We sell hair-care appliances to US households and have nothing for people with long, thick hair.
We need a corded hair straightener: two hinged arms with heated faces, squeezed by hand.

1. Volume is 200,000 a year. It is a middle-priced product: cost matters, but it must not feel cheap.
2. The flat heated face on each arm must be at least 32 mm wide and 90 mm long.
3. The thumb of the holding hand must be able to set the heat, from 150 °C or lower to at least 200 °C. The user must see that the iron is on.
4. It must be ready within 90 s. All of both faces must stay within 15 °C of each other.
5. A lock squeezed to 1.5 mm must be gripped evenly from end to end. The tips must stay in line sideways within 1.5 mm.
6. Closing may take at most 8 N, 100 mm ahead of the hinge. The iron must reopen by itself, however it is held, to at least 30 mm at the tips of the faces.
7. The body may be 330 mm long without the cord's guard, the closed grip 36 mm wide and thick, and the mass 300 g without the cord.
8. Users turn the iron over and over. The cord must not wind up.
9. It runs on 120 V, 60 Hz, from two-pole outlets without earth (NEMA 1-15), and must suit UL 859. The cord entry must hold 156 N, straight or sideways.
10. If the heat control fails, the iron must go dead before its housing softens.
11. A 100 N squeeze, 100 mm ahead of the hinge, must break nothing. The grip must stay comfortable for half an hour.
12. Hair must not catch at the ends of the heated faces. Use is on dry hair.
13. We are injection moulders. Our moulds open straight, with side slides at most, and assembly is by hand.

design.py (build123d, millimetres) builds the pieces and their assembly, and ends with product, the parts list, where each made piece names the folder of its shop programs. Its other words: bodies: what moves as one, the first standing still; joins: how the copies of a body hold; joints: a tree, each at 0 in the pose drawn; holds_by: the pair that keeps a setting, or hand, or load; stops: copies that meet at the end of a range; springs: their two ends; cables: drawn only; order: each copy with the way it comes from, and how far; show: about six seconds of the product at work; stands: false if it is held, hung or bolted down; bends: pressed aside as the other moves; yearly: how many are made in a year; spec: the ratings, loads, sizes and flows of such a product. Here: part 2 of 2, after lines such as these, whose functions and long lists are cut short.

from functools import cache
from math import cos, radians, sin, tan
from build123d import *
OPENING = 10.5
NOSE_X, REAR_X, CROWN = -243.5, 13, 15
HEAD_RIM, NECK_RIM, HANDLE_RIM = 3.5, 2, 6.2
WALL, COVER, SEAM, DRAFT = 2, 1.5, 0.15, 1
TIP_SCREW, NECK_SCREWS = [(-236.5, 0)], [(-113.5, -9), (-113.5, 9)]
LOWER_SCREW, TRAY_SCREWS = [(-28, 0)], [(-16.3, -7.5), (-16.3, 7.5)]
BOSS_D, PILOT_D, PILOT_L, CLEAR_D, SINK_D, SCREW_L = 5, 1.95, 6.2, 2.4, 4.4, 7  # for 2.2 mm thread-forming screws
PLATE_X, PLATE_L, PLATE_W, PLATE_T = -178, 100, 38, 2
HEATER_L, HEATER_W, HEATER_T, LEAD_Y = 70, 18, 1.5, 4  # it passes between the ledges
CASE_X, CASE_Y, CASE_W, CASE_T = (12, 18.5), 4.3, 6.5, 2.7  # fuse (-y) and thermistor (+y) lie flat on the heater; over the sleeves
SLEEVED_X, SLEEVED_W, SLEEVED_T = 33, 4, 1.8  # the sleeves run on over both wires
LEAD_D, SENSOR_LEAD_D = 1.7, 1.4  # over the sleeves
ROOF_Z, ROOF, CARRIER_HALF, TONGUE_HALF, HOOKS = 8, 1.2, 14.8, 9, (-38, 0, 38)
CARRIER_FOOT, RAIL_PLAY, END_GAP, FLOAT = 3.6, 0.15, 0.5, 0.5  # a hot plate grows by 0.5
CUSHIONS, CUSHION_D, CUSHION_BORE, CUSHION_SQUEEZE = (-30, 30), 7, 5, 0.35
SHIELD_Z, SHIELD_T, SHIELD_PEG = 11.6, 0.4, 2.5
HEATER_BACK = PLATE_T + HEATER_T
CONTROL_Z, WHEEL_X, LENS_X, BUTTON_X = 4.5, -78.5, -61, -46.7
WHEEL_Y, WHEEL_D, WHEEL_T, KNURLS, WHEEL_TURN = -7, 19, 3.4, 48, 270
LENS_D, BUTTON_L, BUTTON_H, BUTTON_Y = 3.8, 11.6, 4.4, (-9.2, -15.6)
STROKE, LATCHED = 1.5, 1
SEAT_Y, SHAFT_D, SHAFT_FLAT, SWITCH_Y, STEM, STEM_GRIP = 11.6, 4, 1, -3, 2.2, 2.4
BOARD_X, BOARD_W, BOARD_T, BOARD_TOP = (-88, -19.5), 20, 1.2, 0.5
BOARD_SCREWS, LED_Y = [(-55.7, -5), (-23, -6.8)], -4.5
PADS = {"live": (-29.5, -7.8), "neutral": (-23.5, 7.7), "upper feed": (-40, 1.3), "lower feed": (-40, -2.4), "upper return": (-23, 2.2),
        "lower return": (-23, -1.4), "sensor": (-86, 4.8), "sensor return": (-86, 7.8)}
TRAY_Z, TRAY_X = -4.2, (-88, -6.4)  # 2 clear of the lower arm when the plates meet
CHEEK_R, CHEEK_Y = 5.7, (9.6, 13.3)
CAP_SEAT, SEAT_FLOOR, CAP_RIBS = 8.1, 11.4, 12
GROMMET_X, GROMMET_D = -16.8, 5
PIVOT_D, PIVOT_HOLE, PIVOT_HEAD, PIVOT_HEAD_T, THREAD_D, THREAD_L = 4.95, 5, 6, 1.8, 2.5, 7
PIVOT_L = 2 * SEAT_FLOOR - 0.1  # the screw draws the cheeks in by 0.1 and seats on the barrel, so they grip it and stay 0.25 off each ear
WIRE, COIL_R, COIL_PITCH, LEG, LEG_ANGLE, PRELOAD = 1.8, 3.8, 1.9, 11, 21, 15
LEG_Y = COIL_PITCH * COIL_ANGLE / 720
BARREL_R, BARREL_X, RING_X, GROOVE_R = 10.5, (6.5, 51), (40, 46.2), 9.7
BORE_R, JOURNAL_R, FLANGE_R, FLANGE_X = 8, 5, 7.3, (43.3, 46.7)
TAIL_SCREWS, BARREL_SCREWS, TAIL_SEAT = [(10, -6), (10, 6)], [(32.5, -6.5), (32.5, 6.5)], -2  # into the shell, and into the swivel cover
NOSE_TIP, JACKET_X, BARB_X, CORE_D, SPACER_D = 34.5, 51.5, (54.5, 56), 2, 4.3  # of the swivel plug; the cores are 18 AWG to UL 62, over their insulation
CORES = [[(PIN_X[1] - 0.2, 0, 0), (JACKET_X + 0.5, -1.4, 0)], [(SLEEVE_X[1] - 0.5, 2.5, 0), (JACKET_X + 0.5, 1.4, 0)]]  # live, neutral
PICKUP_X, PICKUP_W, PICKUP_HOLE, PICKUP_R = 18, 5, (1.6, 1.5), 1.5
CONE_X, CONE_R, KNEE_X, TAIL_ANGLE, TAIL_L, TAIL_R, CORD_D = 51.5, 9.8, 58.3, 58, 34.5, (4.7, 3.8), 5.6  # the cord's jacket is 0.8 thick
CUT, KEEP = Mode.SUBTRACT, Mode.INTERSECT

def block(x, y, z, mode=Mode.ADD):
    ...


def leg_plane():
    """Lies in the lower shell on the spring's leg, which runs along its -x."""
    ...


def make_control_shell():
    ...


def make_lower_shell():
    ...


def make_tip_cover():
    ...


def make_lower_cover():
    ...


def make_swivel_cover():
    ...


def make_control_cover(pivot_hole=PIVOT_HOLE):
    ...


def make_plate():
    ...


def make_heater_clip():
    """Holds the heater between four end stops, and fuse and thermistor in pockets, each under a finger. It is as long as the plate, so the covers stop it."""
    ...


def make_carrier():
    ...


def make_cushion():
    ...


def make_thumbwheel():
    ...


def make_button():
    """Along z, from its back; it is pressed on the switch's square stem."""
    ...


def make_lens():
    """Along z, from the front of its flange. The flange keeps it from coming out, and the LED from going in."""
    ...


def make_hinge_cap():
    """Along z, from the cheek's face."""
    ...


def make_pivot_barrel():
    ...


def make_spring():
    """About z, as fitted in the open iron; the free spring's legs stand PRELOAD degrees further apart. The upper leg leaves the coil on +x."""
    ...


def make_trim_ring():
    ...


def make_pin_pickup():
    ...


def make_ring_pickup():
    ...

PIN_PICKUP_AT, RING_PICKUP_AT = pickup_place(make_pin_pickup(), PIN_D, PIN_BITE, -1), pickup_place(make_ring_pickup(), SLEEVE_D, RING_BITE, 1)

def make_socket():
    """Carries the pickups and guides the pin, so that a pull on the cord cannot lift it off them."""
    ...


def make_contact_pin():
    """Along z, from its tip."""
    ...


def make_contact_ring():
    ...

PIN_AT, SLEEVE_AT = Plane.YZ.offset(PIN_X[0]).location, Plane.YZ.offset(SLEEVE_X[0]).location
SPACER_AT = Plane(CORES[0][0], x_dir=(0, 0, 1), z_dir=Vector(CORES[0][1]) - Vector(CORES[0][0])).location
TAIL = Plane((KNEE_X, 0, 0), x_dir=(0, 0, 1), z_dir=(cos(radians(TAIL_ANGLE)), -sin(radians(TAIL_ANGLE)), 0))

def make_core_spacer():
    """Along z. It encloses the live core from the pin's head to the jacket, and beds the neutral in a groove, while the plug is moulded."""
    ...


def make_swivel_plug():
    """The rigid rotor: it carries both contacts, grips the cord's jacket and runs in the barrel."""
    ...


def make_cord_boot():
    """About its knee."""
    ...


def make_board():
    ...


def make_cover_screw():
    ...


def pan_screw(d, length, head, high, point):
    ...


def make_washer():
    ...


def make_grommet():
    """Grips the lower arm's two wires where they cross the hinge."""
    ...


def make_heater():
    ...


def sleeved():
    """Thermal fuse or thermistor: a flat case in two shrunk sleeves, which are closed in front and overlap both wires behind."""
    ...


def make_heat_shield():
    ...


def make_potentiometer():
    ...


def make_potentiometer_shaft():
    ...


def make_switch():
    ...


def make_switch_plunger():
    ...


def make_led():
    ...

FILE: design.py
def make_mains_plug():
    """NEMA 1-15P: blades 1.5 thick, 6.35 and 7.9 wide, on 12.7 centres."""
    with BuildPart() as part:
        for x, w, h in ((0, 9, 9), (14, 22, 16), (28, 24, 16)):
            with BuildSketch(Plane.YZ.offset(x)):
                RectangleRounded(w, h, 4)
        loft(ruled=True)
        for y, w in ((-6.35, 6.35), (6.35, 7.9)):
            block((27, 44), (y - 0.75, y + 0.75), (-w / 2, w / 2))
        with BuildSketch(Plane.YZ):  # the warning tag, threaded on the cord and drawn against the plug
            with Locations((0, 20)):
                RectangleRounded(30, 54, 3)
            Circle(CORD_D / 2 + 0.2, mode=CUT)
        extrude(amount=-0.5)
    return part.part


UPPER = Plane((0, 0, 125), x_dir=(0, 0, -1), z_dir=(0, -1, 0)).location
LOWER = UPPER * Rot(0, -OPENING, 0) * Rot(180, 0, 0)
ARMS = (UPPER, LOWER)
UNITS = [arm * Pos(PLATE_X, 0, 0) for arm in ARMS]
PLUG = Pos(-60, 0, 8) * Rot(0, 0, 180)

ON_BOARD = lambda x, y: UPPER * Pos(x, y, BOARD_TOP)
OUTWARD = lambda x, y, z: UPPER * Plane((x, y, z), x_dir=(1, 0, 0), z_dir=(0, y, 0)).location
SCREWS = [(UPPER, TIP_SCREW, HEAD_RIM), (UPPER, NECK_SCREWS, NECK_RIM), (UPPER, TRAY_SCREWS, TRAY_Z), (UPPER, TAIL_SCREWS + BARREL_SCREWS, TAIL_SEAT),
          (LOWER, TIP_SCREW, HEAD_RIM), (LOWER, NECK_SCREWS, NECK_RIM), (LOWER, LOWER_SCREW, HANDLE_RIM)]
SPRING_AT = UPPER * Plane((0, 0, 0), x_dir=(0, 0, 1), z_dir=(0, 1, 0)).location
UPRIGHT = Rot(90, 0, 0)  # the socket, with its pickups between the barrel's screws

if __name__ == "__main__":
    cover_screw, board_screw = make_cover_screw(), pan_screw(2.2, 6.5, 4.2, 1.83, (0.4, 1.76))
    assembly = Compound(children=[
        UPPER * make_control_shell(),  # Control shell-1
        LOWER * make_lower_shell(),  # Lower shell-1
        UPPER * make_control_cover(),  # Control cover-1
        LOWER * make_lower_cover(),  # Lower cover-1
        UPPER * make_swivel_cover(),  # Swivel cover-1
        *[arm * make_tip_cover() for arm in ARMS],  # Tip cover
        *[unit * make_plate() for unit in UNITS],  # Plate
        *[unit * Pos(0, 0, PLATE_T) * make_heater() for unit in UNITS],  # Heater
        *[unit * make_heater_clip() for unit in UNITS],  # Heater clip
        *[unit * Pos(0, -CASE_Y, HEATER_BACK) * sleeved() for unit in UNITS],  # Thermal fuse
        UNITS[0] * Pos(0, CASE_Y, HEATER_BACK) * sleeved(),  # Thermistor-1
        *[unit * make_carrier() for unit in UNITS],  # Carrier
        *[unit * Pos(x, 0, ROOF_Z + ROOF) * make_cushion() for unit in UNITS for x in CUSHIONS],  # Cushion
        *[unit * Pos(0, 0, SHIELD_Z) * make_heat_shield() for unit in UNITS],  # Heat shield
        UPPER * Pos(0, 0, BOARD_TOP - BOARD_T) * make_board(),  # Board-1
        ON_BOARD(WHEEL_X, WHEEL_Y) * make_potentiometer(),  # Potentiometer-1
        ON_BOARD(WHEEL_X, WHEEL_Y) * make_potentiometer_shaft(),  # Potentiometer shaft-1
        ON_BOARD(BUTTON_X, SWITCH_Y) * make_switch(),  # Switch-1
        ON_BOARD(BUTTON_X, SWITCH_Y) * make_switch_plunger(),  # Switch plunger-1
        ON_BOARD(LENS_X, LED_Y) * make_led(),  # LED-1
        UPPER * Pos(WHEEL_X, WHEEL_Y, CONTROL_Z) * make_thumbwheel(),  # Thumbwheel-1
        OUTWARD(BUTTON_X, BUTTON_Y[0], CONTROL_Z) * make_button(),  # Button-1
        OUTWARD(LENS_X, -SEAT_Y, CONTROL_Z) * make_lens(),  # Lens-1
        SPRING_AT * make_spring(),  # Spring-1
        UPPER * Pos(GROMMET_X, 0, TRAY_Z) * make_grommet(),  # Grommet-1
        OUTWARD(0, SEAT_FLOOR, 0) * Rot(180, 0, 0) * make_pivot_barrel(),  # Pivot barrel-1
        OUTWARD(0, -SEAT_FLOOR, 0) * make_washer(),  # Washer-1
        OUTWARD(0, -SEAT_FLOOR - 0.5, 0) * pan_screw(THREAD_D, 6, 5, 2.1, (1.9, 0.3)),  # Pivot screw-1
        *[OUTWARD(0, way * CHEEK_Y[1], 0) * make_hinge_cap() for way in (-1, 1)],  # Hinge cap
        UPPER * Plane.YZ.offset(RING_X[0]).location * make_trim_ring(),  # Trim ring-1
        UPPER * UPRIGHT * make_socket(),  # Socket-1
        UPPER * UPRIGHT * PIN_PICKUP_AT * make_pin_pickup(),  # Pin pickup-1
        UPPER * UPRIGHT * RING_PICKUP_AT * make_ring_pickup(),  # Ring pickup-1
        UPPER * make_swivel_plug(),  # Swivel plug-1
        UPPER * Pos(KNEE_X, 0, 0) * make_cord_boot(),  # Cord boot-1
        UPPER * PIN_AT * make_contact_pin(),  # Contact pin-1
        UPPER * SLEEVE_AT * make_contact_ring(),  # Contact ring-1
        UPPER * SPACER_AT * make_core_spacer(),  # Core spacer-1
        *[arm * Pos(x, y, z) * Rot(180, 0, 0) * cover_screw for arm, spots, z in SCREWS for x, y in spots],  # Cover screw
        *[UPPER * Pos(x, y, BOARD_TOP - BOARD_T) * Rot(180, 0, 0) * board_screw for x, y in BOARD_SCREWS],  # Board screw
        PLUG * make_mains_plug(),  # Mains plug-1
    ])


def at(frame, x=0, y=0, z=0):
    return list((frame * Pos(x, y, z)).position)


def way(frame, x=0, y=0, z=0):
    return list((frame * Pos(x, y, z)).position - frame.position)


def cable(d, finish, *stretches):
    """A cable through stretches of (body, frame, points); at each point it heads from the last point to the next."""
    spots = [(body, Vector(at(frame, *p))) for body, frame, points in stretches for p in points]
    heading = lambda k: (spots[min(k + 1, len(spots) - 1)][1] - spots[k][1]).normalized() + (spots[k][1] - spots[k - 1][1]).normalized() if 0 < k < len(spots) - 1 else spots[k or 1][1] - spots[(k or 1) - 1][1]
    return {"d": d, "finish": finish, "through": [[body, list(p), list(heading(k).normalized())] for k, (body, p) in enumerate(spots)]}


def pad(name):
    return [(*PADS[name], BOARD_TOP), (*PADS[name], BOARD_TOP + 2)]


def through_grommet(y):
    return [(GROMMET_X, y, z) for z in (TRAY_Z + COVER + 1, TRAY_Z - 1)]


def slack(y, z):
    """A lower plate's wire in the hollow handle: a loop that lets the arms lie side by side until the hinge is pinned."""
    loop = [(-45, 6), (-72, 6), (-75, 3), (-72, 0), (-55, 0), (-52, -3), (-55, -6), (-82, -6)]
    return [(GROMMET_X - 3, y / 2, 10.5), (LOWER_SCREW[0][0], y, z), *((*spot, z) for spot in loop)]


def put(*copies, frame=UPPER, side=None, travel=40, path=None):
    step = {"put": list(copies)}
    if path:
        return step | {"path": [way(frame, *move) for move in path]}
    return step | ({"from": way(frame, *side), "travel": travel} if side else {})


def plate_unit(n, frame):
    """Fuse, sensor and heater are laid in the clip and slide in with it from the nose; the carrier follows."""
    sensors = [f"Thermal fuse-{n}", *["Thermistor-1"] * (n == 1)]
    return [{"group": f"heater pack {n}", "steps": [put(f"Heater clip-{n}"), put(*sensors, frame=frame, side=IN), put(f"Heater-{n}", frame=frame, side=IN)]},
            {"group": f"plate unit {n}", "steps": [
                put(f"Plate-{n}"), *(put(copy, frame=frame, side=(-1, 0, 0), travel=110) for copy in (f"@heater pack {n}", f"Carrier-{n}")),
                put(f"Cushion-{2 * n - 1}", f"Cushion-{2 * n}", frame=frame, side=OUT)]}]


def head(n, frame, screw):
    return [put(copy, frame=frame, side=IN) for copy in (f"Heat shield-{n}", f"@plate unit {n}", f"Tip cover-{n}", f"Cover screw-{screw}")]


def screws(*numbers, frame=UPPER):
    return put(*(f"Cover screw-{n}" for n in numbers), frame=frame, side=IN)


def made(folder, material, finish, **more):
    return {"folder": folder, "material": material, "finish": finish, **more}


IN, OUT, BLACK, GREY = (0, 0, -1), (0, 0, 1), "#141414 plastic", "#9a9a9a plastic"
HOUSING, LEAD_X, SLEEVE_END = "PPS-GF40", PLATE_X + HEATER_L / 2 + 2.5, PLATE_X + SLEEVED_X
POT, SWITCH = "flat potentiometer 2k, log taper with 25 % at mid-turn, 9 x 7, 270 degrees, 4 mm flatted shaft", "latching push switch 125 V 3 A, 9 x 9, 2.2 mm square stem"
HEATER = "metal-ceramic heater 120 V 150 W, 70 x 18, 96 ohm cold and 175 ohm at 232 C, paired within 2 %, wrapped in two layers of polyimide film, with sleeved leads"
CASE = "flat alumina case 6.2 x 6.2 x 2.5, radial leads in silicone-glass sleeving, all in two shrunk polyimide sleeves of 0.025 wall that are closed at one end"
ARM_BODIES = (("upper plate", UPPER), ("lower plate", LOWER))
SLEEVED_Z = HEATER_BACK + SLEEVED_T / 2
TO_FUSE = [(-127, -2, 6.5), (LEAD_X, -1.8, 6), (SLEEVE_END, 1 - CASE_Y, SLEEVED_Z)]
TO_HEATER = [(-127, 3.2, 6.5), (LEAD_X + 3, LEAD_Y, 6.6), (LEAD_X, LEAD_Y, 5.8)]
FUSE_LINK = [(SLEEVE_END, -1 - CASE_Y, SLEEVED_Z), (LEAD_X, -LEAD_Y, 5.8)]
IN_BOOT = [(KNEE_X - 4, 0, 0), *(tuple(TAIL.origin + TAIL.z_dir * s) for s in (4, TAIL_L - 4, TAIL_L))]
TO_PLUG = [(85, -33.5, 0), (104, -39, 0)]

product = {
    "name": "Wide-plate flat iron",
    "yearly": 200000,
    "pieces": {
        "Control shell": made("control_shell", HOUSING, BLACK),
        "Lower shell": made("lower_shell", HOUSING, BLACK),
        "Control cover": made("control_cover", HOUSING, BLACK),
        "Lower cover": made("lower_cover", HOUSING, BLACK),
        "Swivel cover": made("swivel_cover", HOUSING, BLACK),
        "Tip cover": made("tip_cover", HOUSING, BLACK),
        "Plate": made("plate", "aluminium 6063-T6", "black paint"),  # a glossy ceramic coat
        "Heater clip": made("heater_clip", "stainless spring steel 301", "stainless steel", flexible=True),
        "Carrier": made("carrier", HOUSING, BLACK),
        "Cushion": made("cushion", "silicone", "#a8442c rubber"),
        "Board": made("board", "FR4", "green plastic"),
        "Thumbwheel": made("thumbwheel", "PC-ABS V0", "#777777 plastic"),
        "Button": made("button", "PC-ABS V0", "#777777 plastic"),
        "Lens": made("lens", "PC V0", "#b02428 plastic"),  # translucent
        "Spring": made("spring", "spring steel", "steel"),
        "Pivot barrel": made("pivot_barrel", "brass C260", "brass", threads=[{"male": False, "d": THREAD_D, "pitch": 0.45, "from": [0, 0, PIVOT_L], "to": [0, 0, PIVOT_L - THREAD_L]}]),
        "Hinge cap": made("hinge_cap", "PC-ABS V0", GREY),
        "Trim ring": made("trim_ring", "ABS", "chrome", flexible=True),
        "Socket": made("socket", "PBT-GF30 V0", BLACK),
        "Pin pickup": made("pin_pickup", "phosphor bronze", "bronze", flexible=True),

        "Ring pickup": made("ring_pickup", "phosphor bronze", "bronze", flexible=True),
        "Swivel plug": made("swivel_plug", "PBT-GF30 V0", BLACK),
        "Cord boot": made("cord_boot", "TPU", "#1c1c1c plastic"),
        "Contact pin": made("contact_pin", "brass C260", "brass"),
        "Contact ring": made("contact_ring", "brass C260", "brass"),
        "Core spacer": made("core_spacer", "PBT-GF30 V0", BLACK),
        "Heater": {"bought": HEATER, "finish": "#c98a2b plastic", "material": "ceramic", "grams": 7},
        "Thermal fuse": {"bought": f"thermal fuse 260 C (holds 240 C) 250 V 2 A, {CASE}", "finish": "white plastic", "material": "ceramic", "grams": 1},
        "Thermistor": {"bought": f"NTC thermistor 100k B3950, glass bead potted in a {CASE}", "finish": "#c98a2b plastic", "material": "ceramic", "grams": 0.5},
        "Heat shield": {"bought": "mica sheet 100 x 19 x 0.4", "finish": "#b9b09a plastic", "material": "mica", "grams": 1.6},  # its supplier die-cuts it and its two holes
        "Potentiometer": {"bought": POT, "finish": "dark grey plastic", "grams": 0.6},
        "Potentiometer shaft": {"bought": POT, "finish": "white plastic", "grams": 0.1},

        "Switch": {"bought": SWITCH, "finish": "dark grey plastic", "grams": 1.5},
        "Switch plunger": {"bought": SWITCH, "finish": "white plastic", "grams": 0.1},
        "LED": {"bought": "red 3 mm LED 2 V 20 mA in a right-angle holder", "finish": "red plastic", "grams": 0.3},
        "Grommet": {"bought": "silicone grommet for a 5 mm hole in a 1.5 mm wall, 3.2 mm bore", "finish": "black rubber", "material": "silicone", "grams": 0.1},
        "Washer": {"bought": "ISO7089 M2.5"},
        "Pivot screw": {"bought": "ISO7045 M2.5x6"},  # with a thread-locking patch
        "Board screw": {"bought": "TAPPING 2.2x6.5"},
        "Cover screw": {"bought": "countersunk cross-head thread-forming screw for plastics 2.2 x 7", "finish": "blackened steel", "material": "steel", "grams": 0.2,
                        "threads": [{"male": True, "d": 2.2, "pitch": -0.8, "from": [0, 0, -1.1], "to": [0, 0, -SCREW_L]}]},
        "Mains plug": {"bought": "polarised two-pin mains plug NEMA 1-15P 125 V, moulded on its 5.6 mm SVT cord, with a printed tag on the cord that warns of water", "finish": BLACK, "material": "PVC", "grams": 16},
    },
    "bodies": {
        "frame": ["Control shell-1"],
        "lower arm": ["Lower shell-1", "Lower cover-1", "Tip cover-2", "Heat shield-2", "Cushion-3", "Cushion-4", "Pivot barrel-1", "Washer-1", "Pivot screw-1",
                      "Hinge cap-1", "Hinge cap-2", *(f"Cover screw-{n}" for n in range(10, 14))],
        "upper plate": ["Plate-1", "Heater-1", "Heater clip-1", "Thermal fuse-1", "Thermistor-1", "Carrier-1"],
        "lower plate": ["Plate-2", "Heater-2", "Heater clip-2", "Thermal fuse-2", "Carrier-2"],
        "wheel": ["Thumbwheel-1", "Potentiometer shaft-1"],
        "button": ["Button-1", "Switch plunger-1"],
        "cord": ["Swivel plug-1", "Cord boot-1", "Contact pin-1", "Contact ring-1", "Core spacer-1"],
    },
    "joins": [
        *([f"Heater clip-{n}", f"Plate-{n}", "clamp"] for n in (1, 2)),  # its sprung fingers wedge it under the ledges
        *([f"Heater-{n}", f"{piece}-{n}", "glue"] for n in (1, 2) for piece in ("Plate", "Thermal fuse")), ["Heater-1", "Thermistor-1", "glue"],  # bedded in heat-conducting silicone for 300 C
        *([f"{piece}-1", "Board-1", "solder"] for piece in ("Potentiometer", "Switch", "LED")),
        ["Button-1", "Switch plunger-1", "press"], ["Lens-1", "Control shell-1", "press"], ["Hinge cap-1", "Lower shell-1", "press"], ["Hinge cap-2", "Lower shell-1", "press"],
        ["Trim ring-1", "Swivel cover-1", "snap"],  # its groove runs round the control cover too
        ["Socket-1", "Pin pickup-1", "overmould"], ["Socket-1", "Ring pickup-1", "overmould"],
        *(["Swivel plug-1", f"{piece}-1", "overmould"] for piece in ("Contact pin", "Contact ring", "Core spacer")), ["Cord boot-1", "Swivel plug-1", "overmould"],
    ],
    # The plates also rock on their cushions, and as they float the arms close 0.3 degrees further
    "joints": [
        {"name": "squeeze", "type": "hinge", "on": "frame", "moves": "lower arm", "at": at(UPPER), "axis": way(UPPER, y=1), "range": [0, OPENING]},
        {"name": "upper float", "type": "slide", "on": "frame", "moves": "upper plate", "at": at(UNITS[0]), "axis": way(UPPER, z=1), "range": [0, FLOAT]},
        {"name": "lower float", "type": "slide", "on": "lower arm", "moves": "lower plate", "at": at(UNITS[1]), "axis": way(LOWER, z=1), "range": [0, FLOAT]},
        {"name": "dial", "type": "hinge", "on": "frame", "moves": "wheel", "at": at(UPPER, WHEEL_X, WHEEL_Y, CONTROL_Z), "axis": way(UPPER, z=1),
         "range": [-WHEEL_TURN / 2, WHEEL_TURN / 2], "holds_by": ["Potentiometer shaft-1", "Potentiometer-1"]},
        {"name": "power", "type": "slide", "on": "frame", "moves": "button", "at": at(UPPER, BUTTON_X, BUTTON_Y[0], CONTROL_Z), "axis": way(UPPER, y=1), "range": [0, STROKE],
         "holds_by": ["Switch plunger-1", "Switch-1"]},
        {"name": "swivel", "type": "hinge", "on": "frame", "moves": "cord", "at": at(UPPER, FLANGE_X[0]), "axis": way(UPPER, x=1)},
    ],
    "stops": [
        {"joint": "squeeze", "at": 0, "between": ["Lower shell-1", "Control cover-1"]},
        {"joint": "squeeze", "at": OPENING, "between": ["Plate-2", "Plate-1"]},
        {"joint": "upper float", "at": 0, "between": ["Carrier-1", "Tip cover-1"]},
        {"joint": "upper float", "at": FLOAT, "between": ["Carrier-1", "Control shell-1"]},
        {"joint": "lower float", "at": 0, "between": ["Carrier-2", "Tip cover-2"]},
        {"joint": "lower float", "at": FLOAT, "between": ["Carrier-2", "Lower shell-1"]},
        {"joint": "power", "at": STROKE, "between": ["Switch plunger-1", "Switch-1"]},
    ],
    "springs": [{"copy": "Spring-1", "from": ["frame", at(UPPER, -LEG, -LEG_Y, COIL_R)], "to": ["lower arm", at(LOWER * leg_plane().location, -LEG)]}],
    "bends": [*([f"Cushion-{n}", f"Carrier-{(n + 1) // 2}"] for n in range(1, 5)), ["Pin pickup-1", "Contact pin-1"], ["Ring pickup-1", "Contact ring-1"]],
    # Wires are soldered to pads and pickups, with a 300 C solder to pin and ring, and welded to the leads of heaters, fuses and thermistor; the 2.7 m cord is drawn short
    "cables": [
        cable(CORD_D, "black rubber", ("cord", UPPER, [(JACKET_X, 0, 0), *IN_BOOT]), ("frame", UPPER, TO_PLUG), ("frame", PLUG, [(-8, 0, 0), (0, 0, 0)])),
        *(cable(CORE_D, finish, ("cord", UPPER, core)) for finish, core in zip(("black plastic", "white plastic"), CORES)),
        cable(1.5, "black plastic", ("frame", UPPER, [*pad("live"), (-27, -3.4, 7), (-20, -2, 9), (0, -1.5, 8.2), (7, -1.3, 4.8), (14.5, -0.8, -1.5), at(UPRIGHT * PIN_PICKUP_AT, PICKUP_HOLE[0] - 0.9)])),
        cable(1.5, "white plastic", ("frame", UPPER, [*pad("neutral"), (-21, 4, 7), (-14, 2, 8.6), (0, 1.5, 8.2), (7, 1.3, 5.8), (14.5, 0.8, 5), at(UPRIGHT * RING_PICKUP_AT, PICKUP_HOLE[0] - 0.9)])),
        # The iron has no earth: every wire to a plate is PTFE-insulated and lies in a silicone-glass sleeve; both layers are one cable here
        cable(LEAD_D, "red silicone", ("frame", UPPER, [*pad("upper feed"), (-41, 0.6, 8), (-47, -0.5, 10.5), (-85, -1, 10)]), ("upper plate", UPPER, TO_FUSE)),
        cable(LEAD_D, "white silicone", ("frame", UPPER, [*pad("upper return"), (-27, 2.8, 8), (-46, 2, 11), (-85, 2, 10.5), (-110, 3, 9)]), ("upper plate", UPPER, TO_HEATER)),
        cable(LEAD_D, "red silicone", ("frame", UPPER, [*pad("lower feed"), (-35, -1.2, 5.8), (-23, 0.5, 6.3), (GROMMET_X - 0.8, 0.8, 3.5), *through_grommet(0.8)]),
              ("lower arm", LOWER, slack(-4, 9)), ("lower plate", LOWER, TO_FUSE)),
        cable(LEAD_D, "white silicone", ("frame", UPPER, [*pad("lower return"), (-20, -1.2, 4.8), (GROMMET_X - 0.2, -0.8, 2), *through_grommet(-0.8)]),
              ("lower arm", LOWER, [*slack(4, 10.7), (-108, 2, 9.5)]), ("lower plate", LOWER, TO_HEATER)),
        *(cable(LEAD_D, "red silicone", (body, frame, FUSE_LINK)) for body, frame in ARM_BODIES),
        *(cable(SENSOR_LEAD_D, "blue silicone", ("frame", UPPER, [*pad(name), (-92, PADS[name][1] - 1, 6.5), (-108, 3 + 2 * s, 6)]),
                ("upper plate", UPPER, [(-127, 3.2 + 2.3 * s, 6.6), (LEAD_X, LEAD_Y + 2.2 * s, 6), (SLEEVE_END, CASE_Y + s, SLEEVED_Z)]))
          for name, s in (("sensor", -1), ("sensor return", 1))),
    ],
    # The board goes in with its wires soldered on, and the socket and the upper plate's leads on them. The lower plate's two wires are still free:
    # the control cover is threaded down over them, and they are welded to the lower plate only after that. The wires have no steps
    "order": [
        *plate_unit(1, UPPER),
        {"group": "swivel socket", "steps": [put("Pin pickup-1", "Ring pickup-1"), put("Socket-1", side=(-1, 0, 0))]},  # moulded round them
        {"group": "cord end", "steps": [put("Core spacer-1"), put("Contact pin-1", "Contact ring-1", side=(-1, 0, 0)), put("Swivel plug-1", side=(1, 0, 0)), put("Cord boot-1", side=(1, 0, 0))]},  # moulded round them
        {"group": "swivel", "steps": [put("@swivel socket"), put("@cord end", side=(1, 0, 0))]},
        {"group": "board", "steps": [put("Board-1"), put("Potentiometer-1", "Potentiometer shaft-1", side=OUT), put("Switch-1", "Switch plunger-1", side=OUT), put("LED-1", side=OUT)]},
        {"group": "control cover", "steps": [put("Control cover-1"), put("Grommet-1", side=OUT)]},
        put("Control shell-1"), *head(1, UPPER, 1),
        put("Lens-1", path=[(0, 4.5, 0), (0, 0, -30)]), put("Thumbwheel-1", path=[(0, -WHEEL_Y, 0), (0, 0, -30)]),
        put("@board", side=IN), put("Board screw-1", "Board screw-2", side=IN), put("Button-1", side=(0, -1, 0)),
        put("Swivel cover-1", side=IN), put("@swivel", side=IN), put("@control cover", side=IN), screws(*range(2, 10)),
        *plate_unit(2, LOWER),
        {"group": "lower arm", "steps": [put("Lower shell-1"), *head(2, LOWER, 10), put("Lower cover-1", frame=LOWER, side=IN), screws(11, 12, 13, frame=LOWER)]},
        put("Spring-1", side=IN), put("@lower arm", frame=LOWER, side=OUT),
        put("Pivot barrel-1", side=(0, 1, 0)), put("Washer-1", side=(0, -1, 0)), put("Pivot screw-1", side=(0, -1, 0)),
        put("Hinge cap-1", side=(0, -1, 0)), put("Hinge cap-2", side=(0, 1, 0)),
        put("Trim ring-1", path=[(KNEE_X - RING_X[0], 0, 0), (0, -4.5, 0), tuple(TAIL.z_dir * 45)]),  # first sprung over the cord by its split
        put("Mains plug-1", frame=PLUG, side=(1, 0, 0)),  # it comes moulded on the cord
    ],
    "show": [
        {"move": {"power": STROKE}, "seconds": 0.4}, {"move": {"power": LATCHED}, "light": True, "seconds": 0.4},
        {"move": {"dial": 120}, "seconds": 1.2}, {"move": {"squeeze": OPENING}, "seconds": 1.2},
        {"move": {"swivel": 40}, "seconds": 0.8}, {"move": {"swivel": 0}, "seconds": 0.8}, {"move": {"squeeze": 0}, "seconds": 1.2},
    ],
    "stands": False,
    "spec": {"volts": 120, "watts": 300, "hot": {"Heater-1": 232, "Heater-2": 232},
             "loads": [*({"on": "Swivel plug-1", "newtons": 156, "way": way(UPPER, *pull), "at": at(UPPER, BARB_X[1])} for pull in ((1, 0, 0), IN, OUT)),
                       {"on": "Lower shell-1", "newtons": 100, "way": way(LOWER, z=-1), "at": at(LOWER, -100, 0, CROWN)}]},
}
